**Kick-off memo: motorised slide, 200 mm stroke**

A regional education authority is tendering for technical-college lab kits. Students will use the slide to position lenses, sensors and light engraving heads. We plan for 1,500 slides a year. Bids are ranked largely on price, so this is a low- to middle-priced product, but the colleges keep their kits for years.

**Work.** The slide carries 5 kg lying flat, or 1 kg when mounted upright. It must push 45 N while moving and reach 8 mm/s. An upright load must stay put when the supply is cut. One full motor step may move the load by 0.01 mm at most, and lost motion on reversal should stay below 0.1 mm. With 5 kg aboard, the load face may rise or fall by no more than 0.1 mm over the stroke, on a flat baseplate.

**Fit.** The whole slide must stay within 305 mm long, 35 mm wide and 38 mm high, and weigh no more than 0.6 kg. The colleges' baseplates have four M2.5 threads on a rectangle of 175 x 17 mm, and the slide is bolted down from above. Their fixtures attach with four M3 screws on a 20 mm square.

**Control.** The colleges already own two-phase stepper drivers, 12 to 24 V, set to 0.6 A a phase. These stand within 300 mm of the slide's motor. Homing, travel limits and the stop button belong to that equipment. Students will make mistakes, so the slide must survive being driven into either end at full motor current.

**Use and care.** Dry, heated classrooms, a few hours a day in term. College technicians must be able to replace worn parts with hand tools, and rebuild the slide without alignment gauges.

**Our shop.** We are a small machining firm, working in aluminium and brass. We cannot grind hardened steel or wind motors, and final assembly is one bench with one fitter.

---

**What the screw has to do**

Three cases set the sizes: 45 N of push at 8 mm/s, 1 kg held upright with the power off, and a stall against an end.

I choose a T6 x 1 trapezoidal screw. At 200 steps a turn, one step moves the load 0.005 mm, and 8 mm/s needs 480 rpm. The lead angle is atan(1 / (π x 5.5)) = 3.3°. Greased brass on steel at a friction of 0.1 has a friction angle near 6°, so the load cannot turn the screw back. A 2 mm lead would halve the screw's speed, but at 6.6° the greased screw would no longer lock itself.

At a friction of 0.15 the torque for 45 N is 45 x 2.75 mm x tan(3.3° + 8.8°), about 0.027 N m. The upright load, with the carriage, asks for only 10 N.

**A motor that fits under 38 mm**

A 28 mm square NEMA 11 motor with 0.07 N m of holding torque suits the 0.6 A drivers. At top speed a stepper gives about half its torque, here 0.035 N m against the 0.027 needed. The next frame size, about 35.2 mm square, exceeds the width limit.

If friction falls to 0.13, the full holding torque gives about 130 N. That is my stall load for everything in the thrust path. At a friction of 0.1 it would be nearly 160 N, so each piece needs at least a quarter in hand.

A motor folded back beside the 30 mm base would make the slide some 58 mm wide, so it stays in line. A separate motor and coupling would use about 20 of the 29 mm of spare length, and add a thrust bearing and an alignment job. I buy the motor with the screw as its shaft instead. Its two 695 bearings take thrust one way each, and it is ordered with no end play.

The far end of the screw slides in a third 695, with 0.5 mm to grow. A screw 30 K warmer than the base grows 242 x 17e-6 x 30 = 0.12 mm. As a pinned column on its 5 mm root, the screw buckles near 1,000 N, far above a stall.

**One supported rail instead of two rods**

Two 8 mm rods with bushes would just fit the width. Carried only at their ends, they sag 24.5 x 235³ / (48 x 206,000 x 201) = 0.16 mm under 5 kg, which breaks the 0.1 mm limit. A rail bolted down along its length avoids that span, and we can buy it hardened and ground.

I use a size 9 ball guide with one short block. The rail is 232 mm long, with twelve M3 screws at 20 mm. The block with its caps and seals is 31 mm long, so at either end of the stroke it reaches 115.5 mm from the middle, and the rail reaches 116.

The carriage is 32 mm long and runs between plates 235 mm apart. That gives 203 mm of free run: the stroke and 1.5 mm at each end.

**Stacking the heights**

The motor sets the screw axis at 20 mm, which puts the motor's underside at 6 mm and leaves room for a plug below it. The rail sits at 5 mm and the block's top is at 15. The carriage fills 14 to 28 mm and clears the base walls by 1 mm.

This is tight around the nut. A stock nut's round flange, 19 mm across, is taller than the 14 mm carriage. We therefore make a brass nut with a flange 23 x 8 mm, sunk flush in the carriage's end. Only 1 mm of aluminium is left between its bore and the block's seat, and 0.6 mm under the flange pocket.

**Alignment that a technician cannot get wrong**

The nut has no spring against backlash. Its 0.07 mm of axial play also gives sideways room: 0.035 / tan 15° = 0.13 mm all round. Six sizes set the height of nut against screw: ledge, plate, pilot, block, carriage bore and nut body. At 0.02 mm each, which takes a guide of the high grade, they add up to 0.12 mm at worst, which leaves 0.01 mm for the run-out of motor and screw. That run-out isn't known yet, so free running isn't shown until the motor's maker states it and it is added to the sum.

To hold those tolerances, the ledges and keyways for the plates are milled in the same set-up as the rail's seat. Each plate rests on a ledge 5.3 mm high, and a 2.5 mm dowel in a 2.52 mm keyway centres it. The walls stop 0.2 mm short of the plates, so only the floor's end sets a plate upright. A wall standing proud would tip the motor and press the screw into the side of its nut.

**Holding the plates in a stall**

Two M2.5 screws hold each plate, 3 mm above the underside. At 0.6 N m they clamp with about 2,400 N together. A stall at the screw axis pries with 130 x 20 / 3 = 870 N outward, or 130 x 14.7 / 2.3 = 830 N inward. The worst place is the far plate's top edge, if the carriage strikes there: 130 x 28 / 3 = 1,210 N. The clamping exceeds the prying in each case.

**What we make and what we buy**

The base is a 6063-T6 channel, 30 x 13 mm. At 1,500 a year a die pays, because it leaves only the ends, seat and holes to cut. It weighs about 120 g. In steel it would weigh 350 g and take the slide to nearly 0.7 kg.

Plates and carriage are milled from 6061-T6 flat bar. They are small, full of accurate bores, and too few to justify casting tools. All four aluminium pieces are black anodised. The nut is turned from C360 brass. Motor, guide, far bearing, dowels and screws are bought.

**Four leads and no moving cable**

A six-way plug under the motor's rear carries four leads of about 400 mm. It hangs 3.6 mm above the mounting face, so it goes in before the slide is bolted down. After that, the leads are parted at the driver. The windings lose 2 x 0.6² x 6 = 4.3 W, which leaves mainly through motor plate and base.

**Assembly and service**

The rail goes in first, then the block slides on from its keeper. The motor is screwed to its plate before the plate meets the base, because the base walls overlap the two lower screw heads. The nut is fixed in the carriage and both are wound onto the screw.

This drive is lowered behind its place, slid forward on its dowel, pressed down on the ledge and screwed to the base's end. The far plate follows with its bearing. The carriage's four screws are tightened last, once the screw has centred the carriage on the block. Then rail and screw are greased.

For a new nut, the technician removes the far plate and the carriage screws, and winds the carriage off that end, holding the block back on its rail.

**Check against the brief**

- **Size:** to be checked with a finger guard. Without one it is 276 x 30 x 34 mm, with a label that adds under 0.1 mm.
- **Mass:** about 0.45 kg by estimate without the guard, to be weighed.
- **Stroke and step:** met without the guard, at 203 mm of free run and 0.005 mm.
- **45 N at 8 mm/s:** to be tested. The margin is about 1.3 and depends on grease and driver voltage. Pushing upward with 1 kg aboard takes 55 N and 0.033 N m, which cuts it to under 1.1, so we need the motor's torque curve at 480 rpm before release.
- **5 kg flat, 1 kg upright:** thrust suffices; the guide is to be tested. One short block takes every tipping load, so overhanging fixtures must be checked against its rating.
- **Holding without power:** met at rest by the lead angle; to be tested under vibration.
- **Lost motion:** 0.07 mm nominal when new, to be tested. It grows with wear, the price of a plain nut. Only 0.03 mm is left for that, so before release a wear test must set how often technicians change the nut to stay below 0.1 mm.
- **Load face within 0.1 mm:** to be tested.
- **Running into an end:** the plates' screws hold a static stall. The motor's bearings and repeated impacts are to be tested, as there are no bumpers. At each stop a wiper runs 1 mm past the rail's end and must ride back over its chamfer. If the wiper doesn't survive that in the same test, the rail must grow to 234 mm.
- **Baseplate, fixtures and drivers:** met, with holes on 175 x 17 mm, M3 threads on 20 x 20 mm, 0.6 A a phase and 400 mm leads.
- **Repair without gauges:** ledges and dowels put the screw in line with the rail, but only 0.01 mm is spare at worst, before any run-out, so rebuilt slides are to be tested. A worn guide comes out with hex keys once carriage and drive are off. A worn screw means a new motor, and the far bearing is best replaced with its plate.
- **Students' fingers:** missed. A stall can trap one at either end of the carriage.
- **Price:** not costed. Bids are ranked largely on it, so prices for motor and guide and our own hours must be added up before release.

Screw and rail run open. That is cheap and easy to grease, but engraving dust will shorten their life. That they last for years isn't shown: a life test with such dust must tell whether the guard has to keep it out too. Running open also lets a student's finger in between carriage and plate, where a stall presses with up to nearly 160 N and the screw doesn't let go when the power is cut.

The model that follows has no guard there yet, and it can't be released until both gaps are closed to fingers. Folded bellows would now have only 1.5 mm at each end. With base, rail and screw longer by the 29 mm left within 305, they would have 16 mm, and each would have to open to 216 mm. Whether bellows can do that while they clear the screw and stay below the load face, or another kind of guard is needed, has to be worked out.

design.py (build123d, millimetres) builds the pieces and their assembly, and ends with product, the parts list, where each made piece names the folder of its shop programs. Its other words: bodies: what moves as one, the first standing still; joins: how the copies of a body hold; joints: a tree, each at 0 in the pose drawn; flexible: thin and springy; stops: copies that meet at the end of a range; couples: gears, screws, belts and cables; cables: drawn only; order: each copy with the way it comes from, and how far; show: about six seconds of the product at work; stands: false if it is held, hung or bolted down; mounted: what a wall, door or bench holds; carries: the load of its use; yearly: how many are made in a year; spec: the ratings, loads, sizes and flows of such a product; lead: screwed in along its way; drives: what moves each axis; tools: tool points with their payload. Part 1 of 2:

FILE: design.py
"""NEMA 11 lead screw slide: 200 mm stroke, T6 x 1 screw, one size 9 ball guide."""

import math

from build123d import *


# ---- Main sizes
WIDTH = 30
AXIS_H = 20  # screw axis above the underside
CARRIAGE_X = 5  # where the carriage stands, from the middle of the base
LEAD_IN = 0.3  # chamfer on seats, spigots and shaft ends

# ---- Screws: thread size -> sizes
PITCH = {1.4: 0.3, 2.5: 0.45, 3: 0.5, 14: 0.5}  # M14 is a fine thread
TAP_DRILL = {2.5: 2.05, 3: 2.5}
CLEARANCE = {2.5: 2.9, 3: 3.4}
CAP_HEAD = {2.5: (4.5, 2), 3: (5.5, 2.5)}  # ISO 4762: head diameter, key
COUNTERBORE = {2.5: 5, 3: 6}
PAN_HEAD_D, PAN_HEAD_H, LOCK_WASHER_D, LOCK_WASHER_T = 4.5, 1.7, 4.8, 0.6  # JIS B 1188 M2.5
SUNK_HEAD_D, SUNK_KEY = 5.6, 1.5  # ISO 10642 M2.5
TAP_RUN_OUT = 1  # drilled beyond a blind thread

# ---- Base
BASE_L, BASE_H = 235, 13  # length between the plates
WALL_T, FLOOR_T, SECTION_R = 2, 5.5, 0.4
TONGUE, LEDGE_H = 0.5, 5.3  # the floor runs this far into each plate, which rests on its top and bears on its end
WALL_RELIEF = 0.2  # the walls end so far short of each plate, so that the floor's end alone sets it upright
KEYWAY_L, KEYWAY_FLOOR = 4.5, 1.5  # a plate's dowel centres it here; keyway and ledge are milled with the rail's seat
SEAT_H, SEAT_PLAY = 5, 0.1  # the rail is pushed against one flank of this groove
MOUNT_PITCH_X, MOUNT_PITCH_Y, MOUNT_D = 175, 17, 3
MOUNT_BORE_D, MOUNT_BORE_DEPTH = 6, 3

# ---- End plates
PLATE_T = 5.5
PLATE_CHAMFER = 0.5
FAR_PLATE_H, FAR_LIP_D = 28, 10
MOTOR_PLATE_H, MOTOR_PLATE_R = 34, 2
SCREW_WAY_D = 8  # where the lead screw passes the motor plate and the carriage
PLATE_SCREW, PLATE_SCREW_L = 2.5, 8  # tightened to 0.6 N m, 1200 N each
PLATE_SCREW_PITCH, PLATE_SCREW_H, PLATE_BORE_DEPTH = 20, 3, 2.7
PLATE_THREAD_DEPTH = 7
DOWEL_D, DOWEL_L, DOWEL_DEPTH = 2.5, 6, 3  # ISO 2338, pressed so deep into each plate, between its screws
DOWEL_DRILL, DOWEL_RUN_OUT = 2.4, 0.5  # drilled beyond the reamer

# ---- Size 9 miniature ball guide: rail 9 x 5.5, block 20 x 31 with four M3 on 15 x 10
RAIL_L, RAIL_W, RAIL_H = 232, 9, 5.5  # the wipers stay on it over the stroke, and ride back up its chamfers from the stops
RAIL_HOLES, RAIL_PITCH = 12, 20
RAIL_HOLE_D, RAIL_BORE_D, RAIL_BORE_DEPTH = 3.5, 6, 3.3
WIRE_GROOVE_W, WIRE_GROOVE_DEPTH = 0.4, 0.3  # along each race, for the wire that retains the balls
RAIL_SCREW, RAIL_SCREW_L = 3, 6  # length
BLOCK_L, BLOCK_W, BLOCK_TOP, BLOCK_BOTTOM = 20, 20, 10, 2  # heights above the rail's seat
BLOCK_PITCH_X, BLOCK_PITCH_Y, BLOCK_THREAD_DEPTH = 10, 15, 3  # the catalogue's M3 x 3
BLOCK_GAP, BLOCK_RELIEF = 0.4, 0.3
RETURN_CAP_L, SEAL_L, CAP_INSET, WIPER_GAP = 4.5, 1, 0.3, 0.05
BALL_D, BALL_H, RACE_PLAY, RETURN_D = 1.6, 3.7, 0.04, 1.8
LOADED_ROW_Y, RETURN_ROW_Y, BALLS_A_TRAIN = 4.7, 8, 34
SEAL_SCREW_D, SEAL_SCREW_L, SEAL_SCREW_HEAD, SEAL_HOLE_D = 1.4, 8, 2.4, 1.5
SEAL_SCREW_PITCH, SEAL_SCREW_H, SEAL_THREAD_DEPTH = 16, 7.6, 3.2

# ---- Carriage
CARRIAGE_L, CARRIAGE_H, CARRIAGE_TOP = 32, 14, 28
BLOCK_SEAT_PLAY = 0.1
BLOCK_SCREW, BLOCK_SCREW_L, BLOCK_BORE_DEPTH = 3, 12, 3.5  # they enter the block by 2.5, and stay 0.5 off its thread's end
BLOCK_BORE_CHAMFER = 0.2
LOAD_THREAD, LOAD_PITCH = 3, 20
LOAD_THREAD_DEPTH = 5

# ---- Nut: the round flange of a stock nut, 19 across, is higher than the carriage
NUT_L, NUT_BODY_D, NUT_MOUTH_D = 12, 7.96, 6.5  # the body is its pilot in the carriage's reamed bore
NUT_BORE_D, NUT_ROOT_D, NUT_ROOT_W = 5.3, 6.3, 0.35  # T6 x 1 with ISO 2904's 0.15 at the crests; 0.07 of backlash gives 0.13 of room all round
FLANGE_D, FLANGE_W, FLANGE_T = 23, 8, 2.5  # thickness
FLANGE_PLAY, FLANGE_POCKET_R = 0.4, 2
NUT_SCREW, NUT_SCREW_L, NUT_SCREW_PITCH = 2.5, 6, 16  # length
NUT_THREAD_DEPTH = 4.2

# ---- Ball bearing 695, and its fits
BEARING_BORE, BEARING_D, BEARING_W = 5, 13, 4  # bore and width
INNER_RING_D, SHIELD_D, SHIELD_RECESS, SHIELD_T, RING_CHAMFER = 7.6, 11.2, 0.3, 0.2, 0.2
BEARING_BALLS, BEARING_BALL_D, BALL_CIRCLE_D = 8, 2, 9
PRESS = 0.01  # holes of the dowels, and N7 seat of the far bearing, which is also shut in between the lip and the thread's end
SLIP = 0.02  # play of keyways, and of sliding and bonded rings

# ---- Motor, NEMA 11: 28 square, four M2.5 on 23, pilot 22 x 2. Lengths run back from its mounting face.
# It is a linear stepper, bought whole with the rolled lead screw as its shaft.
MOTOR_W, MOTOR_L, MOTOR_R = 28, 30, 1.5
MOTOR_PITCH, PILOT_D, PILOT_H = 23, 22, 2
PILOT_PLAY, PILOT_SEAT_DEPTH = 0.04, 2.2
MOTOR_SCREW, MOTOR_SCREW_L, MOTOR_BORE_D, MOTOR_BORE_DEPTH = 2.5, 5, 5.2, 3  # the upper counterbores just open at the top edge
FRONT_CAP_L, STACK_L = 6.5, 16
REAR_CAP_L = MOTOR_L - FRONT_CAP_L - STACK_L
NOTCH_W, NOTCH_DEPTH, NOTCH_R = 5.2, 2.3, 2.5  # as deep as a tie screw's head and washer
TIE_SCREW_L = 25  # its tip stays 0.8 off the mounting screw in the same hole
SPIGOT_H, CAP_HOLE_D = 0.7, 9
WINDING_ROOM_AF, WINDING_ROOM_R = 24.6, 2
FRONT_ROOM_DEPTH, REAR_ROOM_DEPTH = 3.2, 4.8
WINDOW_W, WINDOW_TOP, WINDOW_R = 16, 9.2, 2  # for the socket; its top lies this far under the axis
STATOR_BORE, AIR_GAP, LAMINATION_T = 16, 0.05, 0.5  # the bore is honed, and the rotor is ground on its shaft
CAP_PLAY = 0.01  # of each cap's spigot and bearing seat, which centre the rotor in that gap
POLES, POLE_TEETH, POLE_W, SHOE_T, SLOT_AF, SLOT_MOUTH = 8, 6, 2.6, 1, 24, 0.8
ROTOR_TEETH, TOOTH_GAP_W, TOOTH_H = 50, 0.6, 0.45  # 1.8 degree steps
ROTOR_BORE, ROTOR_HALF_L, MAGNET_D, MAGNET_T, MAGNET_RECESS = 5, 6, 13, 2, 0.5
LINER_T, FORMER_T, FORMER_RIM_H, COIL_T = 0.3, 0.4, 2.7, 1.6
POST_D, PEG_CIRCLE_R, PEG_ANGLE = 2, 11.6, 67.5
PEG_D, PEG_H, PEG_HOLE_D = 0.9, 1.4, 1  # carry the board
SPACER_D, SPACER_L, SPACER_BORE = 7, 2.5, 5.1
# The thrust ring is screwed against the rear bearing until the end play is gone, and locked. Thrust toward the far end goes through
# the front bearing into its cap's shoulder, and thrust toward the motor through the rear bearing into the ring: no spring carries it.
THRUST_RING_D, THRUST_RING_L, THRUST_RING_KEY = 14, 2.4, 6
THRUST_RING_RELIEF, THRUST_RING_RESERVE = 0.7, 0.3  # it clears shield, inner ring and shaft, and has so much thread in hand
LABEL_T, LABEL_W, LABEL_TAIL = 0.08, 30, 6  # the tail laps onto the far side

# ---- The motor's lead screw: rolled T6 x 1 rod with 30 degree flanks, turned at both ends
SCREW_D, LEAD, ROOT_D, ROOT_W, FLANK_ANGLE = 6, 1, 5, 0.37, 15
JOURNAL_L, TAIL_L, FAR_FLOAT = 5, 26.5, 0.5  # the thread ends FAR_FLOAT short of the far bearing

# ---- The motor's connector board, and its JST ZH six-way side-entry socket (S6B-ZR-SM4A) and plug (ZHR-6)
SHROUD_W, SHROUD_L, SHROUD_PLAY = 15.8, 6, 0.1  # the white block of the rear former that fills the window and braces the socket
BOARD_T, BOARD_BORE, BOARD_TOP, BOARD_BOTTOM = 0.8, 16.4, 2.5, 15  # top and bottom lie under the axis
BOARD_R = 0.6
COIL_PAD_R, COIL_PAD_ANGLES, COIL_PAD_HOLE = 10, (-38, -54, 54, 38), 0.5  # from straight down
COIL_END_ANGLES = (-49, -90, 43, 0)  # where B-, A-, B+ and A+ leave their coils for these pads
WAYS, WAY_PITCH, PIN_D = 6, 1.5, 0.5
SOCKET_W, SOCKET_L, SOCKET_H, SOCKET_MOUTH = 12, 6, 3.7, 15.7  # the mouth lies under the axis
PLUG_W, PLUG_H, PLUG_L, PLUG_FLANGE_W, PLUG_FLANGE_L = 9, 2.4, 4.3, 11.5, 0.7
PLUG_KEY_W, PLUG_KEY_H, CRIMP_L = 1, 0.4, 2
MAGNET_WIRE_D, INNER_WIRE_R, OUTER_WIRE_R = 0.2, 10, 10.3  # links between the coils
LEAD_D = 1  # 26 AWG
TIP_D, TIP_L = 0.5, 5  # stripped and tinned
LOOP_X, LOOP_Y, LOOP_R, LOOP_STEP, LOOP_SHRINK = 215, -16, 27, 2.5, 6  # the two loose turns that the leads lie in

# ---- Ratings
STROKE, TOP_SPEED, PAYLOAD_KG = 200, 8, 5
MOTOR_TORQUE = 0.07  # N m, holding
THRUST, STALL_THRUST = 45, 130  # N, worked out: the first takes 0.027 N m, the second all of the holding torque
PHASE_AMPS, PHASE_OHMS = 0.6, 6  # the ohms are an estimate

# ---- Places that follow from the sizes
PLATE_X = BASE_L / 2  # inner faces
MOTOR_X = PLATE_X + PLATE_T
STACK_END = FRONT_CAP_L + STACK_L
ROTOR_L = 2 * ROTOR_HALF_L + MAGNET_T - 2 * MAGNET_RECESS
ROTOR_START = FRONT_CAP_L + (STACK_L - ROTOR_L) / 2
FRONT_BEARING_AT = ROTOR_START - SPACER_L - BEARING_W
REAR_BEARING_AT = ROTOR_START + ROTOR_L + SPACER_L
THRUST_RING_AT = REAR_BEARING_AT + BEARING_W
REAR_SEAT_DEPTH = THRUST_RING_AT - THRUST_RING_RESERVE - STACK_END
BOARD_AT = STACK_END + FORMER_RIM_H
SPIGOT_D = STATOR_BORE - CAP_PLAY
SCREW_X = -PLATE_X + FAR_FLOAT - JOURNAL_L
SHOULDER_AT = MOTOR_X + FRONT_BEARING_AT - SCREW_X
SCREW_L = SHOULDER_AT + TAIL_L
DOWEL_AT = TONGUE + DOWEL_DEPTH - DOWEL_L  # its free end, from a plate's inner face
KEYWAY_W = DOWEL_D + SLIP
CARRIAGE_BOTTOM = CARRIAGE_TOP - CARRIAGE_H
BLOCK_SEAT_DEPTH = SEAT_H + BLOCK_TOP - CARRIAGE_BOTTOM
NUT_AXIS_H = AXIS_H - CARRIAGE_BOTTOM
FREE_RUN = BASE_L - CARRIAGE_L
TURN_A_MM = 360 / LEAD  # degrees of the screw
TAIL_D = BEARING_BORE - SLIP  # rotor and motor bearings are bonded on
JOURNAL_D = BEARING_BORE - SLIP  # the screw floats in the far bearing
ON_FLOOR = (Align.CENTER, Align.CENTER, Align.MIN)


def grid(pitch_x, pitch_y):
    """Four places on a rectangle about the origin."""
    return [(sx * pitch_x / 2, sy * pitch_y / 2) for sx, sy in ((-1, -1), (1, -1), (1, 1), (-1, 1))]


def from_below(radius, angle):
    """A place on a circle about the motor's axis; the angle counts from straight down."""
    return radius * math.sin(math.radians(angle)), -radius * math.cos(math.radians(angle))


RAIL_HOLE_PLACES = [((k - (RAIL_HOLES - 1) / 2) * RAIL_PITCH, 0) for k in range(RAIL_HOLES)]
MOUNT_PLACES = grid(MOUNT_PITCH_X, MOUNT_PITCH_Y)
BLOCK_PLACES = grid(BLOCK_PITCH_X, BLOCK_PITCH_Y)
LOAD_PLACES = grid(LOAD_PITCH, LOAD_PITCH)
MOTOR_PLACES = grid(MOTOR_PITCH, MOTOR_PITCH)
PLATE_SCREW_PLACES = [(side * PLATE_SCREW_PITCH / 2, PLATE_SCREW_H - AXIS_H) for side in (-1, 1)]
DOWEL_PLACE = (0, PLATE_SCREW_H - AXIS_H)
NUT_SCREW_PLACES = [(side * NUT_SCREW_PITCH / 2, 0) for side in (-1, 1)]
SEAL_SCREW_PLACES = [(side * SEAL_SCREW_PITCH / 2, SEAL_SCREW_H) for side in (-1, 1)]
PEG_PLACES = [from_below(PEG_CIRCLE_R, side * PEG_ANGLE) for side in (-1, 1)]
COIL_PAD_PLACES = [from_below(COIL_PAD_R, angle) for angle in COIL_PAD_ANGLES]
WAY_PLACES = [(k - (WAYS - 1) / 2) * WAY_PITCH for k in range(WAYS)]


def across(x, z=AXIS_H, way=1):
    """The plane across the base at x, about the height z: its y is up, and its z looks toward the motor (way 1) or away (-1)."""
    return Plane(origin=(x, 0, z), x_dir=(0, way, 0), z_dir=(way, 0, 0))


def rim(part, d, z):
    """The round edges of diameter d about the z axis, at the height z."""
    circles = part.edges().filter_by(GeomType.CIRCLE)
    return [e for e in circles if abs(e.radius - d / 2) < 1e-3 and (e.arc_center - Vector(0, 0, z)).length < 1e-3]


def octagon(across_flats, corner_r=0):
    with BuildSketch(mode=Mode.PRIVATE) as outline:
        RegularPolygon(across_flats / 2, POLES, major_radius=False, rotation=180 / POLES)
        if corner_r:
            fillet(outline.vertices(), corner_r)
    return outline.sketch


# ---------------------------------------------------------------- Frame


def base_section():
    """The extruded channel."""
    with BuildSketch(mode=Mode.PRIVATE) as section:
        Rectangle(WIDTH, BASE_H, align=(Align.CENTER, Align.MIN))
        with Locations((0, FLOOR_T)):
            Rectangle(WIDTH - 2 * WALL_T, BASE_H, align=(Align.CENTER, Align.MIN), mode=Mode.SUBTRACT)
        fillet(section.vertices(), SECTION_R)
    return section.sketch


def make_base():
    with BuildPart() as base:
        with BuildSketch(Plane.YZ):
            add(base_section())
        extrude(amount=PLATE_X + TONGUE, both=True)
        with Locations(Plane.XY.offset(LEDGE_H)), GridLocations(BASE_L + 2 * TONGUE, 0, 2, 1):
            Box(2 * (TONGUE + WALL_RELIEF), WIDTH, BASE_H, align=ON_FLOOR, mode=Mode.SUBTRACT)
        with Locations((0, 0, SEAT_H)):
            Box(BASE_L + 2 * TONGUE, RAIL_W + SEAT_PLAY, BASE_H, align=ON_FLOOR, mode=Mode.SUBTRACT)
        with BuildSketch(Plane.XY.offset(KEYWAY_FLOOR)):  # keyways for the dowels, with a lead-in
            with GridLocations(BASE_L + 2 * TONGUE, 0, 2, 1):
                SlotOverall(2 * KEYWAY_L, KEYWAY_W)
                RegularPolygon(KEYWAY_W / 2 + LEAD_IN, 4)
        extrude(amount=SEAT_H, mode=Mode.SUBTRACT)
        with Locations(Plane.XY.offset(FLOOR_T)):
            with Locations(RAIL_HOLE_PLACES):
                Hole(RAIL_SCREW / 2)
            with Locations(MOUNT_PLACES):
                CounterBoreHole(MOUNT_D / 2, MOUNT_BORE_D / 2, MOUNT_BORE_DEPTH)
        with Locations([across(way * (PLATE_X + TONGUE), way=way) for way in (-1, 1)]), Locations(PLATE_SCREW_PLACES):
            Hole(PLATE_SCREW / 2, PLATE_THREAD_DEPTH)
            Hole(TAP_DRILL[PLATE_SCREW] / 2, PLATE_THREAD_DEPTH + TAP_RUN_OUT)
    return base.part


def end_plate(outline):
    """What both plates share: the rebate for the base's tongue, the dowel's hole and two screw holes. Origin: the screw axis on the inner face."""
    with BuildPart(mode=Mode.PRIVATE) as plate:
        extrude(outline, PLATE_T)
        with Locations((0, -AXIS_H)):
            Box(WIDTH, LEDGE_H, TONGUE, align=(Align.CENTER, Align.MIN, Align.MIN), mode=Mode.SUBTRACT)
        with Locations((*DOWEL_PLACE, TONGUE)), Locations(Rot(180, 0, 0)):
            CounterSinkHole((DOWEL_D - PRESS) / 2, DOWEL_D / 2 + LEAD_IN, DOWEL_DEPTH, counter_sink_angle=90)
            Hole(DOWEL_DRILL / 2, DOWEL_DEPTH + DOWEL_RUN_OUT)
        with Locations(Plane.XY.offset(PLATE_T)), Locations(PLATE_SCREW_PLACES):
            CounterBoreHole(CLEARANCE[PLATE_SCREW] / 2, COUNTERBORE[PLATE_SCREW] / 2, PLATE_BORE_DEPTH)
    return plate.part


def far_plate_outline():
    with BuildSketch(mode=Mode.PRIVATE) as outline:
        with Locations((0, -AXIS_H)):
            Rectangle(WIDTH, FAR_PLATE_H, align=(Align.CENTER, Align.MIN))
        chamfer(outline.vertices(), PLATE_CHAMFER)
    return outline.sketch


def motor_plate_outline():
    with BuildSketch(mode=Mode.PRIVATE) as outline:
        with Locations((0, -AXIS_H)):
            Rectangle(WIDTH, MOTOR_PLATE_H, align=(Align.CENTER, Align.MIN))
        fillet(outline.vertices().group_by(Axis.Y)[-1], MOTOR_PLATE_R)
        chamfer(outline.vertices().group_by(Axis.Y)[0], PLATE_CHAMFER)
    return outline.sketch


def make_far_plate():
    with BuildPart() as plate:
        add(end_plate(far_plate_outline()))
        Hole(FAR_LIP_D / 2)
        Hole((BEARING_D - PRESS) / 2, BEARING_W)  # seat of bearing 695
        chamfer(rim(plate, BEARING_D - PRESS, 0), LEAD_IN)
    return plate.part


def make_motor_plate():
    with BuildPart() as plate:
        add(end_plate(motor_plate_outline()))
        Hole(SCREW_WAY_D / 2)
        with Locations((0, 0, PLATE_T)):
            Hole(PILOT_D / 2, PILOT_SEAT_DEPTH)  # NEMA 11 pilot
        chamfer(rim(plate, PILOT_D, PLATE_T), LEAD_IN)
        with Locations(-Plane.XY), Locations(MOTOR_PLACES):
            CounterBoreHole(CLEARANCE[MOTOR_SCREW] / 2, MOTOR_BORE_D / 2, MOTOR_BORE_DEPTH)
    return plate.part


# ---------------------------------------------------------------- Carriage and nut


def flange_pocket_outline():
    with BuildSketch(mode=Mode.PRIVATE) as outline:
        RectangleRounded(FLANGE_D + 2 * FLANGE_PLAY, FLANGE_W + 2 * FLANGE_PLAY, FLANGE_POCKET_R)
    return outline.sketch


def make_carriage():
    """Origin: the middle of the underside. The nut goes into the end toward the motor."""
    with BuildPart() as carriage:
        Box(CARRIAGE_L, WIDTH, CARRIAGE_H, align=ON_FLOOR)
        Box(CARRIAGE_L, BLOCK_W + BLOCK_SEAT_PLAY, BLOCK_SEAT_DEPTH, align=ON_FLOOR, mode=Mode.SUBTRACT)  # seat of the size 9 block
        with Locations(Plane.XY.offset(CARRIAGE_H)):
            with Locations(BLOCK_PLACES):
                CounterBoreHole(CLEARANCE[BLOCK_SCREW] / 2, COUNTERBORE[BLOCK_SCREW] / 2, BLOCK_BORE_DEPTH)
                CounterSinkHole(CLEARANCE[BLOCK_SCREW] / 2, COUNTERBORE[BLOCK_SCREW] / 2 + BLOCK_BORE_CHAMFER, counter_sink_angle=90)
            with Locations(LOAD_PLACES):
                CounterSinkHole(LOAD_THREAD / 2, LOAD_THREAD / 2 + LEAD_IN, LOAD_THREAD_DEPTH, counter_sink_angle=90)
                Hole(TAP_DRILL[LOAD_THREAD] / 2, LOAD_THREAD_DEPTH + TAP_RUN_OUT)
        nut_end = across(CARRIAGE_L / 2, NUT_AXIS_H)
        with BuildSketch(nut_end):
            add(flange_pocket_outline())
        extrude(amount=-FLANGE_T, mode=Mode.SUBTRACT)
        with Locations(nut_end.offset(-FLANGE_T)):
            CounterSinkHole(SCREW_WAY_D / 2, SCREW_WAY_D / 2 + LEAD_IN, counter_sink_angle=90)
            with Locations(NUT_SCREW_PLACES):
                Hole(NUT_SCREW / 2, NUT_THREAD_DEPTH)
                Hole(TAP_DRILL[NUT_SCREW] / 2, NUT_THREAD_DEPTH + TAP_RUN_OUT)
    return carriage.part


def thread_groove(root_d, crest_d, root_w):
    """One turn of a trapezoidal groove, right-handed, from z = 0. It runs 0.1 past the crest."""
    root, mouth = root_d / 2, crest_d / 2 + math.copysign(0.1, crest_d - root_d)
    mouth_w = root_w + 2 * abs(mouth - root) * math.tan(math.radians(FLANK_ANGLE))
    with BuildPart(mode=Mode.PRIVATE) as groove:
        with BuildLine():
            Helix(LEAD, LEAD, root)
        with BuildSketch(Plane.XZ):
            Polygon((root, -root_w / 2), (mouth, -mouth_w / 2), (mouth, mouth_w / 2), (root, root_w / 2), align=None)
        sweep(is_frenet=True)
    return groove.part


def make_nut():
    """Origin: the middle of the flange's outer face; the body points to -z."""
    with BuildPart() as nut:
        with BuildSketch():
            Circle(FLANGE_D / 2)
            Rectangle(FLANGE_D, FLANGE_W, mode=Mode.INTERSECT)
        extrude(amount=-FLANGE_T)
        with BuildSketch():
            Circle(NUT_BODY_D / 2)
        extrude(amount=-NUT_L)
        chamfer(rim(nut, NUT_BODY_D, -NUT_L), LEAD_IN)
        Hole(NUT_BORE_D / 2)
        chamfer(rim(nut, NUT_BORE_D, 0) + rim(nut, NUT_BORE_D, -NUT_L), (NUT_MOUTH_D - NUT_BORE_D) / 2)
        with Locations([(0, 0, (0.5 - k) * LEAD) for k in range(NUT_L // LEAD + 3)]):
            add(thread_groove(NUT_ROOT_D, NUT_BORE_D, NUT_ROOT_W), mode=Mode.SUBTRACT)
        with Locations(NUT_SCREW_PLACES):
            CounterSinkHole(CLEARANCE[NUT_SCREW] / 2, SUNK_HEAD_D / 2, counter_sink_angle=90)
    return nut.part


# ---------------------------------------------------------------- Bought: the motor's screw, housing and board


def make_lead_screw():
    """Screw and motor shaft in one. Origin: the far end; journal, thread and the rotor's tail follow along z."""
    steps = [(JOURNAL_D, 0, JOURNAL_L), (SCREW_D, JOURNAL_L, SHOULDER_AT), (TAIL_D, SHOULDER_AT, SCREW_L)]
    with BuildPart() as screw:
        with BuildSketch(Plane.XZ):
            Polygon((0, 0), *[(d / 2, z) for d, start, end in steps for z in (start, end)], (0, SCREW_L), align=None)
        revolve(axis=Axis.Z)
        chamfer(rim(screw, JOURNAL_D, 0) + rim(screw, TAIL_D, SCREW_L), LEAD_IN)
        with Locations([(0, 0, JOURNAL_L + k * LEAD) for k in range(-1, math.ceil((SHOULDER_AT - JOURNAL_L) / LEAD) + 1)]):
            add(thread_groove(ROOT_D, SCREW_D, ROOT_W), mode=Mode.SUBTRACT)
    return screw.part


def motor_outline():
    with BuildSketch(mode=Mode.PRIVATE) as outline:
        RectangleRounded(MOTOR_W, MOTOR_W, MOTOR_R)
    return outline.sketch


def motor_cap(length, room_depth, seat_d, seat_depth):
    """What both caps share. Origin: the face on the stator; the cap lies toward +z, and its spigot enters the stator's bore."""
    with BuildPart(mode=Mode.PRIVATE) as cap:
        extrude(motor_outline(), length)
        extrude(octagon(WINDING_ROOM_AF, WINDING_ROOM_R), room_depth, mode=Mode.SUBTRACT)
        with Locations((0, 0, -SPIGOT_H)):
            Cylinder(SPIGOT_D / 2, SPIGOT_H + room_depth, align=ON_FLOOR)
        Hole(seat_d / 2, seat_depth)  # seat of bearing 695
        chamfer(rim(cap, seat_d, -SPIGOT_H) + rim(cap, SPIGOT_D, -SPIGOT_H), LEAD_IN)
    return cap.part


def make_front_cap():
    with BuildPart() as cap:
        add(motor_cap(FRONT_CAP_L, FRONT_ROOM_DEPTH, BEARING_D + CAP_PLAY, FRONT_CAP_L - FRONT_BEARING_AT))
        with Locations((0, 0, FRONT_CAP_L)):
            Cylinder((PILOT_D - PILOT_PLAY) / 2, PILOT_H, align=ON_FLOOR)  # NEMA 11 pilot
        chamfer(rim(cap, PILOT_D - PILOT_PLAY, FRONT_CAP_L + PILOT_H), LEAD_IN)
        Hole(CAP_HOLE_D / 2)
        with Locations(MOTOR_PLACES):
            Hole(MOTOR_SCREW / 2)  # tie screws from behind, mounting screws from the front
    return cap.part


def make_rear_cap():
    with BuildPart() as cap:
        add(motor_cap(REAR_CAP_L, REAR_ROOM_DEPTH, BEARING_D + CAP_PLAY, REAR_SEAT_DEPTH))
        with Locations((0, 0, REAR_SEAT_DEPTH)):  # thread of the thrust ring
            Cylinder(THRUST_RING_D / 2, REAR_CAP_L, align=ON_FLOOR, mode=Mode.SUBTRACT)
        with BuildSketch(Plane.XY.offset(REAR_CAP_L)):  # notches for the tie screws' heads
            with GridLocations(MOTOR_W, MOTOR_W, 2, 2):
                RectangleRounded(2 * NOTCH_W, 2 * NOTCH_W, NOTCH_R)
        extrude(amount=-NOTCH_DEPTH, mode=Mode.SUBTRACT)
        with Locations(MOTOR_PLACES):
            Hole(CLEARANCE[MOTOR_SCREW] / 2)
        with BuildSketch():  # window for board and socket
            with Locations((0, -WINDOW_TOP)):
                RectangleRounded(WINDOW_W, MOTOR_W / 2, WINDOW_R, align=(Align.CENTER, Align.MAX))
        extrude(amount=REAR_CAP_L, mode=Mode.SUBTRACT)
    return cap.part


def make_thrust_ring():
    """Bears on the rear bearing's outer ring alone. Origin: that face."""
    with BuildPart() as ring:
        Cylinder(THRUST_RING_D / 2, THRUST_RING_L, align=ON_FLOOR)
        chamfer(ring.edges().filter_by(GeomType.CIRCLE), RING_CHAMFER)
        Hole(SHIELD_D / 2, THRUST_RING_RELIEF)
        with BuildSketch():
            RegularPolygon(THRUST_RING_KEY / 2, 6, major_radius=False)
        extrude(amount=THRUST_RING_L, mode=Mode.SUBTRACT)
    return ring.part


def make_spacer():
    with BuildPart() as spacer:
        Cylinder(SPACER_D / 2, SPACER_L, align=ON_FLOOR)
        Hole(SPACER_BORE / 2)
        chamfer(rim(spacer, SPACER_BORE, 0) + rim(spacer, SPACER_BORE, SPACER_L), LEAD_IN)
    return spacer.part


def board_outline():
    """A horseshoe round the rear cap's hub, with a tab for the socket."""
    with BuildSketch(mode=Mode.PRIVATE) as outline:
        add(octagon(SLOT_AF))
        with Locations((0, -BOARD_TOP)):
            Rectangle(MOTOR_W, MOTOR_W, align=(Align.CENTER, Align.MAX), mode=Mode.INTERSECT)
            Rectangle(SOCKET_W, BOARD_BOTTOM - BOARD_TOP, align=(Align.CENTER, Align.MAX))
        Circle(BOARD_BORE / 2, mode=Mode.SUBTRACT)
        fillet(outline.vertices(), BOARD_R)
    return outline.sketch


def make_board():
    with BuildPart() as board:
        extrude(board_outline(), BOARD_T, dir=(0, 0, 1))
        with Locations(PEG_PLACES):
            Hole(PEG_HOLE_D / 2)
        with Locations(COIL_PAD_PLACES):
            Hole(COIL_PAD_HOLE / 2)
    return board.part


# ---------------------------------------------------------------- Bought: the motor's stator and rotor


def lamination():
    """Eight poles of six teeth inside a square yoke."""
    step = 360 / ROTOR_TEETH
    with BuildSketch(mode=Mode.PRIVATE) as sheet:
        add(motor_outline())
        add(octagon(SLOT_AF), mode=Mode.SUBTRACT)
        Circle(STATOR_BORE / 2 + SHOE_T)
        with PolarLocations((STATOR_BORE + SLOT_AF) / 4, POLES):
            Rectangle((SLOT_AF - STATOR_BORE) / 2, POLE_W)
        Circle(STATOR_BORE / 2, mode=Mode.SUBTRACT)
        with PolarLocations(STATOR_BORE / 2, POLES, start_angle=180 / POLES):
            Rectangle(3 * SHOE_T, SLOT_MOUTH, mode=Mode.SUBTRACT)
        for gap in range(1, POLE_TEETH):
            with PolarLocations(STATOR_BORE / 2, POLES, start_angle=(gap - POLE_TEETH / 2) * step):
                Rectangle(2 * TOOTH_H, TOOTH_GAP_W, mode=Mode.SUBTRACT)
        with Locations(MOTOR_PLACES):
            Circle(CLEARANCE[MOTOR_SCREW] / 2, mode=Mode.SUBTRACT)
    return sheet.sketch


def make_stator_stack():
    seam = LAMINATION_T / 8
    with BuildPart() as stack:
        extrude(lamination(), STACK_L, dir=(0, 0, 1))
        with BuildSketch([Plane.XY.offset(k * LAMINATION_T) for k in range(2, round(STACK_L / LAMINATION_T), 2)]):
            Rectangle(MOTOR_W + 1, MOTOR_W + 1)
            RectangleRounded(MOTOR_W - seam, MOTOR_W - seam, MOTOR_R, mode=Mode.SUBTRACT)
        extrude(amount=seam / 2, both=True, mode=Mode.SUBTRACT)
    return stack.part


COIL_FROM = STATOR_BORE / 2 + SHOE_T + LINER_T
COIL_TO = SLOT_AF / 2 - FORMER_T


def socket_shroud():
    """Closes the rear cap's window. Board and socket lie between its cheeks, and a lip covers the board's edge."""
    socket_back, hanging = FORMER_RIM_H + BOARD_T + SOCKET_H, (Align.CENTER, Align.MAX, Align.MIN)
    with BuildPart(mode=Mode.PRIVATE) as shroud:
        with Locations((0, -COIL_TO, 0)):
            Box(SHROUD_W, MOTOR_W / 2 - COIL_TO, FORMER_RIM_H, align=hanging)
        with Locations((0, -COIL_TO, socket_back - SHROUD_L)):
            Box(SHROUD_W, SOCKET_MOUTH - COIL_TO, SHROUD_L, align=hanging)
        for z, bottom in ((FORMER_RIM_H, BOARD_BOTTOM + SHROUD_PLAY), (FORMER_RIM_H + BOARD_T, SOCKET_MOUTH)):
            with Locations((0, 0, z)):
                Box(SOCKET_W + SHROUD_PLAY, bottom, SHROUD_L, align=hanging, mode=Mode.SUBTRACT)
    return shroud.part


def make_former(rear=False):
    """Lines the slots for half the stack, and walls the coils in; the rear one carries the board. Origin: the stack's end face."""
    with BuildPart() as former:
        with BuildSketch() as walls:
            add(octagon(2 * COIL_FROM))
            Circle(STATOR_BORE / 2 + SHOE_T / 2, mode=Mode.SUBTRACT)
            with PolarLocations(COIL_FROM, POLES, start_angle=180 / POLES):
                Rectangle(4 * SHOE_T, 2 * SLOT_MOUTH, mode=Mode.SUBTRACT)
            add(octagon(SLOT_AF, MOTOR_R) - octagon(2 * COIL_TO))
        with BuildSketch() as sleeves:
            with PolarLocations((COIL_FROM + COIL_TO) / 2, POLES):
                Rectangle(COIL_TO - COIL_FROM, POLE_W + 2 * LINER_T)
        extrude(walls.sketch + sleeves.sketch - lamination(), STACK_L / 2, dir=(0, 0, -1))
        extrude(walls.sketch, FORMER_RIM_H, dir=(0, 0, 1))
        extrude(sleeves.sketch, FORMER_T, dir=(0, 0, 1))
        with PolarLocations(PEG_CIRCLE_R, POLES, start_angle=180 / POLES):
            Cylinder(POST_D / 2, FORMER_RIM_H, align=ON_FLOOR)
        if rear:
            with Locations(PEG_PLACES):
                Cylinder(PEG_D / 2, FORMER_RIM_H + PEG_H, align=ON_FLOOR)
            chamfer(former.faces().filter_by(Plane.XY).group_by(Axis.Z)[-1].edges(), PEG_D / 4)
            add(socket_shroud())
    return former.part


def make_coil():
    """Lies round the pole on +x. Origin: the middle of the stack."""
    core_w, core_l = POLE_W + 2 * LINER_T, STACK_L + 2 * FORMER_T
    with BuildPart() as coil:
        with BuildSketch(Plane.YZ.offset(COIL_FROM)):
            RectangleRounded(core_w + 2 * COIL_T, core_l + 2 * COIL_T, COIL_T)
        extrude(amount=COIL_TO - COIL_FROM)
        fillet(coil.edges().filter_by(Plane.YZ).filter_by(Axis.X, reverse=True), COIL_T / 4)
        Box(SLOT_AF, core_w, core_l, mode=Mode.SUBTRACT)
    return coil.part


def make_rotor_half():
    """Origin: its outer end; the magnet's recess is at the other."""
    radius = STATOR_BORE / 2 - AIR_GAP
    with BuildPart() as half:
        with BuildSketch():
            Circle(radius)
            with PolarLocations(radius, ROTOR_TEETH):
                Rectangle(2 * TOOTH_H, TOOTH_GAP_W, mode=Mode.SUBTRACT)
        extrude(amount=ROTOR_HALF_L)
        Hole(ROTOR_BORE / 2)
        chamfer(rim(half, ROTOR_BORE, 0), LEAD_IN)
        with Locations((0, 0, ROTOR_HALF_L)):
            Hole(MAGNET_D / 2, MAGNET_RECESS)
    return half.part


def make_magnet():
    with BuildPart() as magnet:
        Cylinder(MAGNET_D / 2, MAGNET_T, align=ON_FLOOR)
        Hole(SPACER_BORE / 2)
    return magnet.part


# ---------------------------------------------------------------- Bought: ball guide


def rail_section(grown=0):
    with BuildSketch(mode=Mode.PRIVATE) as section:
        Rectangle(RAIL_W + 2 * grown, RAIL_H + grown, align=(Align.CENTER, Align.MIN))
        chamfer(section.vertices(), LEAD_IN)
        with Locations((-LOADED_ROW_Y, BALL_H), (LOADED_ROW_Y, BALL_H)):
            Circle((BALL_D + RACE_PLAY) / 2 - grown, mode=Mode.SUBTRACT)
    return section.sketch


def make_rail():
    with BuildPart() as rail:
        with BuildSketch(Plane.YZ):
            add(rail_section())
            with Locations((-LOADED_ROW_Y, BALL_H), (LOADED_ROW_Y, BALL_H)):
                Rectangle(BALL_D + 2 * WIRE_GROOVE_DEPTH, WIRE_GROOVE_W, mode=Mode.SUBTRACT)
        extrude(amount=RAIL_L / 2, both=True)
        chamfer(rail.edges().filter_by(Axis.Y).group_by(Axis.Z)[-1], LEAD_IN / 2)
        with Locations(Plane.XY.offset(RAIL_H)), Locations(RAIL_HOLE_PLACES):
            CounterBoreHole(RAIL_HOLE_D / 2, RAIL_BORE_D / 2, RAIL_BORE_DEPTH)
    return rail.part


def block_section(inset=0):
    """The saddle that straddles the rail."""
    with BuildSketch(mode=Mode.PRIVATE) as section:
        with Locations((0, BLOCK_BOTTOM)):
            RectangleRounded(BLOCK_W - 2 * inset, BLOCK_TOP - BLOCK_BOTTOM - inset, LEAD_IN, align=(Align.CENTER, Align.MIN))
        Rectangle(RAIL_W + 2 * BLOCK_GAP, 2 * (RAIL_H + BLOCK_GAP), mode=Mode.SUBTRACT)
    return section.sketch


def make_guide_block():
    """Origin: on the rail's seat, under the block's middle."""
    with BuildPart() as block:
        with BuildSketch(Plane.YZ):
            add(block_section())
            with Locations((0, BLOCK_TOP)):
                Rectangle(RAIL_W, 2 * BLOCK_RELIEF, mode=Mode.SUBTRACT)
            for y, d in ((LOADED_ROW_Y, BALL_D + RACE_PLAY), (RETURN_ROW_Y, RETURN_D)):
                with Locations((-y, BALL_H), (y, BALL_H)):
                    Circle(d / 2, mode=Mode.SUBTRACT)
        extrude(amount=BLOCK_L / 2, both=True)
        with Locations(Plane.XY.offset(BLOCK_TOP)), Locations(BLOCK_PLACES):
            Hole(BLOCK_SCREW / 2, BLOCK_THREAD_DEPTH)
        with Locations([across(way * BLOCK_L / 2, 0, way) for way in (-1, 1)]), Locations(SEAL_SCREW_PLACES):
            Hole(SEAL_SCREW_D / 2, SEAL_THREAD_DEPTH)
    return block.part


TURN_R = (RETURN_ROW_Y - LOADED_ROW_Y) / 2
TRAIN_Y = LOADED_ROW_Y + TURN_R


def make_return_cap():
    """Turns each row of balls round into its return bore."""
    with BuildPart() as cap:
        extrude(block_section(CAP_INSET), RETURN_CAP_L, dir=(0, 0, 1))
        with Locations((-TRAIN_Y, BALL_H), (TRAIN_Y, BALL_H)):
            Torus(TURN_R, RETURN_D / 2, rotation=(90, 0, 0), mode=Mode.SUBTRACT)
        with Locations(SEAL_SCREW_PLACES):
            Hole(SEAL_HOLE_D / 2)
    return cap.part


def make_end_seal():
    with BuildPart() as seal:
        with BuildSketch():
            with Locations((0, BLOCK_BOTTOM)):
                RectangleRounded(BLOCK_W - 2 * CAP_INSET, BLOCK_TOP - BLOCK_BOTTOM - CAP_INSET, LEAD_IN, align=(Align.CENTER, Align.MIN))
            add(rail_section(WIPER_GAP), mode=Mode.SUBTRACT)
        extrude(amount=SEAL_L)
        with Locations(Plane.XY.offset(SEAL_L)), Locations(SEAL_SCREW_PLACES):
            CounterSinkHole(SEAL_HOLE_D / 2, SEAL_SCREW_HEAD / 2, counter_sink_angle=90)
    return seal.part


def make_ball_train():
    with BuildPart() as train:
        with BuildSketch(mode=Mode.PRIVATE) as track:
            SlotCenterToCenter(BLOCK_L, 2 * TURN_R)
        with Locations([track.wire() @ (k / BALLS_A_TRAIN) for k in range(BALLS_A_TRAIN)]):
            Sphere(BALL_D / 2, rotation=(0, 0, 45))
    return train.part


# ---------------------------------------------------------------- Bought: bearings, connector, label, dowels, screws


def make_inner_ring():
    with BuildPart() as ring:
        Cylinder(INNER_RING_D / 2, BEARING_W, align=ON_FLOOR)
        Hole(BEARING_BORE / 2)
        chamfer(rim(ring, BEARING_BORE, 0) + rim(ring, BEARING_BORE, BEARING_W), RING_CHAMFER)
        with Locations((0, 0, BEARING_W / 2)):
            Torus(BALL_CIRCLE_D / 2, (BEARING_BALL_D + RACE_PLAY) / 2, mode=Mode.SUBTRACT)
    return ring.part


def make_outer_ring():
    """With its balls and both shields."""
    with BuildPart() as ring:
        Cylinder(BEARING_D / 2, BEARING_W, align=ON_FLOOR)
        chamfer(ring.edges().filter_by(GeomType.CIRCLE), RING_CHAMFER)
        Hole(INNER_RING_D / 2 + 0.05)
        with Locations((0, 0, 0), (0, 0, BEARING_W)):
            Hole(SHIELD_D / 2, SHIELD_RECESS)
        with Locations((0, 0, BEARING_W / 2)):
            Cylinder(BALL_CIRCLE_D - INNER_RING_D / 2, BEARING_W - 2 * (SHIELD_RECESS + SHIELD_T), mode=Mode.SUBTRACT)
            with PolarLocations(BALL_CIRCLE_D / 2, BEARING_BALLS, start_angle=180 / BEARING_BALLS):
                Sphere(BEARING_BALL_D / 2)
    return ring.part


def plug_section():
    """Keyed by two ribs, so that it goes in one way only."""
    with BuildSketch(mode=Mode.PRIVATE) as section:
        Rectangle(PLUG_W, PLUG_H)
        with Locations((0, PLUG_H / 2)), GridLocations(PLUG_W - PLUG_KEY_W, 0, 2, 1):
            Rectangle(PLUG_KEY_W, 2 * PLUG_KEY_H)
    return section.sketch


def make_socket():
    """Origin: the middle of the mouth, which looks along +z; the board lies on -y."""
    with BuildPart() as socket:
        Box(SOCKET_W, SOCKET_H, SOCKET_L, align=(Align.CENTER, Align.CENTER, Align.MAX))
        extrude(plug_section(), PLUG_L, dir=(0, 0, -1), mode=Mode.SUBTRACT)
        with Locations([(x, 0, -PLUG_L) for x in WAY_PLACES]):
            Cylinder(PIN_D / 2, PLUG_L + PLUG_FLANGE_L - CRIMP_L, align=ON_FLOOR)
        with Locations([(x, -SOCKET_H / 2, -SOCKET_L) for x in WAY_PLACES]):  # solder tails
            Box(PIN_D, PIN_D / 2, WAY_PITCH, align=(Align.CENTER, Align.MIN, Align.CENTER))
    return socket.part


def make_plug():
    with BuildPart() as plug:
        extrude(plug_section(), PLUG_L, dir=(0, 0, -1))
        Box(PLUG_FLANGE_W, SOCKET_H, PLUG_FLANGE_L, align=ON_FLOOR)
        with Locations([(x, 0, PLUG_FLANGE_L) for x in WAY_PLACES]):
            CounterBoreHole(PIN_D / 2, LEAD_D / 2 + 0.05, CRIMP_L)
    return plug.part


def make_label():
    outside = MOTOR_W + 2 * LABEL_T
    with BuildPart() as label:
        with BuildSketch():
            RectangleRounded(outside, outside, MOTOR_R + LABEL_T)
            add(motor_outline(), mode=Mode.SUBTRACT)
            with Locations((0, MOTOR_R - MOTOR_W / 2)):
                Rectangle(2 * MOTOR_W, MOTOR_W, align=(Align.CENTER, Align.MAX), mode=Mode.SUBTRACT)
            with Locations((0, MOTOR_W / 2 - LABEL_TAIL)):
                Rectangle(MOTOR_W, MOTOR_W, align=(Align.MIN, Align.MAX), mode=Mode.SUBTRACT)
        extrude(amount=LABEL_W)
    return label.part


def shank(d, length):
    with BuildPart(mode=Mode.PRIVATE) as rod:
        Cylinder(d / 2, length, align=(Align.CENTER, Align.CENTER, Align.MAX))
        chamfer(rim(rod, d, -length), 0.12 * d)
    return rod.part


def make_dowel():
    with BuildPart() as dowel:
        Cylinder(DOWEL_D / 2, DOWEL_L, align=ON_FLOOR)
        chamfer(dowel.edges().filter_by(GeomType.CIRCLE), 0.1 * DOWEL_D)
    return dowel.part


def make_cap_screw(d, length):
    head_d, key = CAP_HEAD[d]
    with BuildPart() as screw:
        Cylinder(head_d / 2, d, align=ON_FLOOR)
        chamfer(rim(screw, head_d, d), 0.1 * d)
        add(shank(d, length))
        with BuildSketch(Plane.XY.offset(d)):
            RegularPolygon(key / 2, 6, major_radius=False)
        extrude(amount=-0.55 * d, mode=Mode.SUBTRACT)
    return screw.part


def make_sunk_screw(d, length, head_d, key):
    with BuildPart() as screw:
        Cone(d / 2, head_d / 2, (head_d - d) / 2, align=(Align.CENTER, Align.CENTER, Align.MAX))
        add(shank(d, length))
        with BuildSketch():
            RegularPolygon(key / 2, 6, major_radius=False)
        extrude(amount=-0.44 * d, mode=Mode.SUBTRACT)
    return screw.part


def make_tie_screw():
    """With its captive spring washer, pressed flat. Origin: under the washer."""
    top = LOCK_WASHER_T + PAN_HEAD_H
    with BuildPart() as screw:
        Cylinder(PAN_HEAD_D / 2, top, align=ON_FLOOR)
        fillet(rim(screw, PAN_HEAD_D, top), PAN_HEAD_H / 2)
        Cylinder(LOCK_WASHER_D / 2, LOCK_WASHER_T, align=ON_FLOOR)
        add(shank(MOTOR_SCREW, TIE_SCREW_L - LOCK_WASHER_T))
        with BuildSketch(Plane.XY.offset(top)):
            Rectangle(MOTOR_SCREW, MOTOR_SCREW / 4)
            Rectangle(MOTOR_SCREW / 4, MOTOR_SCREW)
        extrude(amount=-0.6 * PAN_HEAD_H, mode=Mode.SUBTRACT)
    return screw.part


def in_motor(at, way=1):
    """On the axis, so far behind the motor's mounting face."""
    return across(MOTOR_X + at, way=way).location

if __name__ == "__main__":
    inner_ring, outer_ring, spacer, rotor_half, coil = make_inner_ring(), make_outer_ring(), make_spacer(), make_rotor_half(), make_coil()
    return_cap, end_seal, ball_train = make_return_cap(), make_end_seal(), make_ball_train()
    rail_screw, block_screw = make_cap_screw(RAIL_SCREW, RAIL_SCREW_L), make_cap_screw(BLOCK_SCREW, BLOCK_SCREW_L)
    plate_screw, motor_screw = make_cap_screw(PLATE_SCREW, PLATE_SCREW_L), make_cap_screw(MOTOR_SCREW, MOTOR_SCREW_L)
    nut_screw, tie_screw = make_sunk_screw(NUT_SCREW, NUT_SCREW_L, SUNK_HEAD_D, SUNK_KEY), make_tie_screw()
    seal_screw, dowel = make_sunk_screw(SEAL_SCREW_D, SEAL_SCREW_L, SEAL_SCREW_HEAD, SEAL_SCREW_D / 2), make_dowel()

    far_end, motor_end = across(-PLATE_X, way=-1).location, across(PLATE_X).location
    nut_face = across(CARRIAGE_X + CARRIAGE_L / 2).location
    block_ends = [across(CARRIAGE_X + way * BLOCK_L / 2, SEAT_H, way).location for way in (-1, 1)]
    motor_bearings = [in_motor(FRONT_BEARING_AT), in_motor(REAR_BEARING_AT)]
    socket_mouth = in_motor(BOARD_AT + BOARD_T + SOCKET_H / 2) * Location((0, -SOCKET_MOUTH, 0), (90, 0, 0))

    assembly = Compound(children=[
        make_base(),  # Base-1
        far_end * make_far_plate(),  # Far plate-1
        motor_end * make_motor_plate(),  # Motor plate-1
        *[end * Pos(x, y, PLATE_T - PLATE_BORE_DEPTH) * plate_screw for end in (motor_end, far_end) for x, y in PLATE_SCREW_PLACES],  # Plate screw
        *[end * Pos(*DOWEL_PLACE, DOWEL_AT) * dowel for end in (motor_end, far_end)],  # Dowel
        Pos(0, 0, SEAT_H) * make_rail(),  # Rail-1
        *[Pos(x, y, SEAT_H + RAIL_H - RAIL_BORE_DEPTH) * rail_screw for x, y in RAIL_HOLE_PLACES],  # Rail screw
        Pos(CARRIAGE_X, 0, SEAT_H) * make_guide_block(),  # Guide block-1
        *[Pos(CARRIAGE_X, side * TRAIN_Y, SEAT_H + BALL_H) * ball_train for side in (-1, 1)],  # Ball train
        *[end * return_cap for end in block_ends],  # Return cap
        *[end * Pos(0, 0, RETURN_CAP_L) * end_seal for end in block_ends],  # End seal
        *[end * Pos(x, y, RETURN_CAP_L + SEAL_L) * seal_screw for end in block_ends for x, y in SEAL_SCREW_PLACES],  # Seal screw
        Pos(CARRIAGE_X, 0, CARRIAGE_BOTTOM) * make_carriage(),  # Carriage-1
        *[Pos(CARRIAGE_X + x, y, CARRIAGE_TOP - BLOCK_BORE_DEPTH) * block_screw for x, y in BLOCK_PLACES],  # Carriage screw
        nut_face * make_nut(),  # Nut-1
        *[nut_face * Pos(x, y) * nut_screw for x, y in NUT_SCREW_PLACES],  # Nut screw
        across(SCREW_X).location * make_lead_screw(),  # Lead screw-1
        far_end * inner_ring,  # Bearing inner ring-1
        far_end * outer_ring,  # Bearing outer ring-1
        *[place * inner_ring for place in motor_bearings],  # Motor bearing inner ring
        *[place * outer_ring for place in motor_bearings],  # Motor bearing outer ring
        *[in_motor(at) * spacer for at in (ROTOR_START - SPACER_L, ROTOR_START + ROTOR_L)],  # Spacer
        in_motor(ROTOR_START) * rotor_half,  # Rotor half-1
        in_motor(ROTOR_START + ROTOR_L, -1) * Rot(0, 0, 180 / ROTOR_TEETH) * rotor_half,  # Rotor half-2
        in_motor(ROTOR_START + ROTOR_HALF_L - MAGNET_RECESS) * make_magnet(),  # Rotor magnet-1
        in_motor(FRONT_CAP_L) * make_stator_stack(),  # Stator stack-1
        in_motor(FRONT_CAP_L, -1) * make_former(),  # Front former-1
        in_motor(STACK_END) * make_former(rear=True),  # Rear former-1
        *[in_motor(FRONT_CAP_L + STACK_L / 2) * Rot(0, 0, k * 360 / POLES - 90) * coil for k in range(POLES)],  # Coil
        in_motor(FRONT_CAP_L, -1) * make_front_cap(),  # Front cap-1
        in_motor(STACK_END) * make_rear_cap(),  # Rear cap-1
        in_motor(THRUST_RING_AT) * make_thrust_ring(),  # Thrust ring-1
        *[in_motor(MOTOR_L - NOTCH_DEPTH) * Pos(x, y) * tie_screw for x, y in MOTOR_PLACES],  # Tie screw
        *[in_motor(MOTOR_BORE_DEPTH - PLATE_T, -1) * Pos(x, y) * motor_screw for x, y in MOTOR_PLACES],  # Motor screw
        in_motor(BOARD_AT) * make_board(),  # Board-1
        socket_mouth * make_socket(),  # Socket-1
        socket_mouth * make_plug(),  # Plug-1
        in_motor(0) * make_label(),  # Label-1
    ])


# ---------------------------------------------------------------- The product


def copies(name, count):
    return [f"{name}-{k + 1}" for k in range(count)]


def thread(male, d, start, end):
    return {"male": male, "d": d, "pitch": PITCH[d], "from": start, "to": end}


def motor_lead(way, colour):
    """A flying lead of about 400 mm and its tinned tip: down out of the plug, out under the rear edge, and twice round on the mounting face."""
    x, y = MOTOR_X + BOARD_AT + BOARD_T + SOCKET_H / 2, WAY_PLACES[way]
    mouth, lying = AXIS_H - SOCKET_MOUTH - PLUG_FLANGE_L, LEAD_D / 2
    slant, radius = (mouth - lying) * math.sqrt(0.5), LOOP_R + LOOP_STEP * y / WAY_PITCH
    run = [
        ([x, y, mouth + CRIMP_L], DOWN),
        ([x, y, mouth], DOWN),
        ([x + slant, y - slant, lying], [1, -1, 0]),
        ([x + 10, y - 8, lying], [1, -0.3, 0]),
        ([x + 28, y - 6, lying], [1, 0.6, 0]),
    ]
    angles = range(105, -600, -60)
    for k, angle in enumerate(angles):
        c, s = math.cos(math.radians(angle)), math.sin(math.radians(angle))
        r, z = radius - LOOP_SHRINK * k / len(angles), lying + 0.4 * LEAD_D * max(k - 2, 0)  # each turn lies inside and over the one before
        run.append(([LOOP_X + r * c, LOOP_Y + r * s, z], [s, -c, 0]))
    run.append(([LOOP_X - radius / 3, LOOP_Y + LOOP_R + 8 + y, z], [1, 1.2, 0]))
    end, heading = Vector(LOOP_X + 15 - 2 * y, LOOP_Y + LOOP_R + 26 + 3 * y, lying), Vector(1, 0.5 + y / 10).normalized()
    run.append((list(end), list(heading)))
    tip = [(list(end + heading * length), list(heading)) for length in (0, TIP_L)]
    return [{"d": d, "finish": finish, "through": [["frame", *point] for point in points]} for d, finish, points in ((LEAD_D, f"{colour} plastic", run), (TIP_D, "tin", tip))]


def winding_wire(start, end, at, rise=0):
    """Enamelled wire over the coils' ends, at so far behind the mounting face, from one (radius, angle) to another; it may rise into the board."""
    (r0, a0), (r1, a1) = start, end
    way, count = math.copysign(1, a1 - a0), math.ceil(abs(a1 - a0) / 30)
    last = a1 - way * math.degrees(rise / r1)
    places = [(r0 + (r1 - r0) * k / count, a0 + (last - a0) * k / count) for k in range(count + 1)]
    through = [["frame", [MOTOR_X + at, from_below(r, a)[0], AXIS_H + from_below(r, a)[1]], [0, *from_below(way, a + 90)]] for r, a in places]
    if rise:
        y, z = from_below(r1, a1)
        through += [["frame", [MOTOR_X + x, y, AXIS_H + z], TO_MOTOR] for x in (at + rise, BOARD_AT + BOARD_T)]
    return {"d": MAGNET_WIRE_D, "finish": "copper", "through": through}


COIL_END = FORMER_T + COIL_T + MAGNET_WIRE_D / 2
SERIES_LINKS = [((r, a), (r, a + 90)) for r, first in ((INNER_WIRE_R, 0), (OUTER_WIRE_R, 45)) for a in range(first, first + 270, 90)]
COIL_ENDS = [((INNER_WIRE_R, start), (COIL_PAD_R, pad)) for start, pad in zip(COIL_END_ANGLES, COIL_PAD_ANGLES)]

BLACK, BLACK_PAINT = "#3a3b40 anodised aluminium", "#3a3b40 paint"
GUIDE = f"miniature ball guide size 9, one block on a rail {RAIL_W} x {RAIL_H} x {RAIL_L}"
MOTOR = f"NEMA 11 linear stepper motor with rolled lead screw T{SCREW_D} x {LEAD}, 2 phases, 1.8 deg, {PHASE_AMPS} A, {PHASE_OHMS} ohm, {MOTOR_TORQUE} N m, no end play"
GUIDE_BLOCK = ["Guide block-1", *copies("Ball train", 2), *copies("Return cap", 2), *copies("End seal", 2), *copies("Seal screw", 4)]
ROTOR = ["Lead screw-1", *copies("Rotor half", 2), "Rotor magnet-1", *copies("Spacer", 2), *copies("Motor bearing inner ring", 2)]
STATOR = ["Stator stack-1", "Front former-1", "Rear former-1", *copies("Coil", POLES), "Board-1", "Socket-1"]
HOUSING = ["Front cap-1", "Rear cap-1", *copies("Motor bearing outer ring", 2), "Thrust ring-1", *copies("Tie screw", 4)]
TO_MOTOR, TO_FAR_END, UP, DOWN = [1, 0, 0], [-1, 0, 0], [0, 0, 1], [0, 0, -1]
TRAVEL = [-FREE_RUN / 2 - CARRIAGE_X, FREE_RUN / 2 - CARRIAGE_X]

product = {
    "name": "NEMA 11 lead screw slide, 200 mm stroke",
    "yearly": 1500,
    "pieces": {
        "Base": {"folder": "base", "material": "aluminium 6063-T6", "finish": BLACK},
        "Far plate": {"folder": "far_plate", "material": "aluminium 6061-T6", "finish": BLACK},
        "Motor plate": {"folder": "motor_plate", "material": "aluminium 6061-T6", "finish": BLACK},
        "Carriage": {"folder": "carriage", "material": "aluminium 6061-T6", "finish": BLACK},
        "Nut": {"folder": "nut", "material": "brass C360", "finish": "brass"},
        "Rail": {"bought": GUIDE, "material": "steel", "finish": "stainless steel", "grams": 75},
        "Guide block": {"bought": GUIDE, "material": "steel", "finish": "stainless steel", "grams": 15, "threads": [
            *[thread(False, BLOCK_SCREW, [x, y, BLOCK_TOP], [x, y, BLOCK_TOP - BLOCK_THREAD_DEPTH]) for x, y in BLOCK_PLACES],
            *[thread(False, SEAL_SCREW_D, [way * BLOCK_L / 2, y, z], [way * (BLOCK_L / 2 - SEAL_THREAD_DEPTH), y, z]) for way in (-1, 1) for y, z in SEAL_SCREW_PLACES],
        ]},
        "Ball train": {"bought": GUIDE, "material": "steel", "finish": "chrome", "grams": 0.6},
        "Return cap": {"bought": GUIDE, "material": "acetal (POM)", "finish": "#1f7a5c plastic", "grams": 0.6},
        "End seal": {"bought": GUIDE, "material": "rubber NBR", "finish": "#b3261e rubber", "grams": 0.15},
        "Seal screw": {"bought": GUIDE, "material": "steel", "finish": "stainless steel", "grams": 0.1,
                       "threads": [thread(True, SEAL_SCREW_D, [0, 0, -SEAL_L], [0, 0, -SEAL_SCREW_L])]},
        "Lead screw": {"bought": MOTOR, "material": "stainless steel 303", "finish": "stainless steel", "grams": 50},
        "Front cap": {"bought": MOTOR, "material": "aluminium A380", "finish": BLACK_PAINT, "grams": 11,
                      "threads": [thread(False, MOTOR_SCREW, [x, y, 0], [x, y, FRONT_CAP_L]) for x, y in MOTOR_PLACES]},
        "Rear cap": {"bought": MOTOR, "material": "aluminium A380", "finish": BLACK_PAINT, "grams": 7,
                     "threads": [thread(False, THRUST_RING_D, [0, 0, REAR_CAP_L], [0, 0, REAR_SEAT_DEPTH])]},
        "Thrust ring": {"bought": MOTOR, "material": "steel", "finish": "blackened steel", "grams": 2,
                        "threads": [thread(True, THRUST_RING_D, [0, 0, THRUST_RING_L], [0, 0, 0])]},
        "Tie screw": {"bought": MOTOR, "material": "steel", "finish": "zinc steel", "grams": 1,
                      "threads": [thread(True, MOTOR_SCREW, [0, 0, 0], [0, 0, LOCK_WASHER_T - TIE_SCREW_L])]},
        "Stator stack": {"bought": MOTOR, "material": "electrical steel M400-50A", "finish": "#38362f paint", "grams": 48},
        "Front former": {"bought": MOTOR, "material": "PA6", "finish": "white plastic", "grams": 0.7},
        "Rear former": {"bought": MOTOR, "material": "PA6", "finish": "white plastic", "grams": 0.9},
        "Coil": {"bought": MOTOR, "material": "copper", "finish": "copper", "grams": 1},
        "Rotor half": {"bought": MOTOR, "material": "electrical steel M400-50A", "finish": "steel", "grams": 7.3},
        "Rotor magnet": {"bought": MOTOR, "material": "neodymium", "finish": "nickel", "grams": 1.7},
        "Spacer": {"bought": MOTOR, "material": "brass C360", "finish": "brass", "grams": 0.4},
        "Motor bearing inner ring": {"bought": MOTOR, "material": "steel", "finish": "steel", "grams": 0.7},
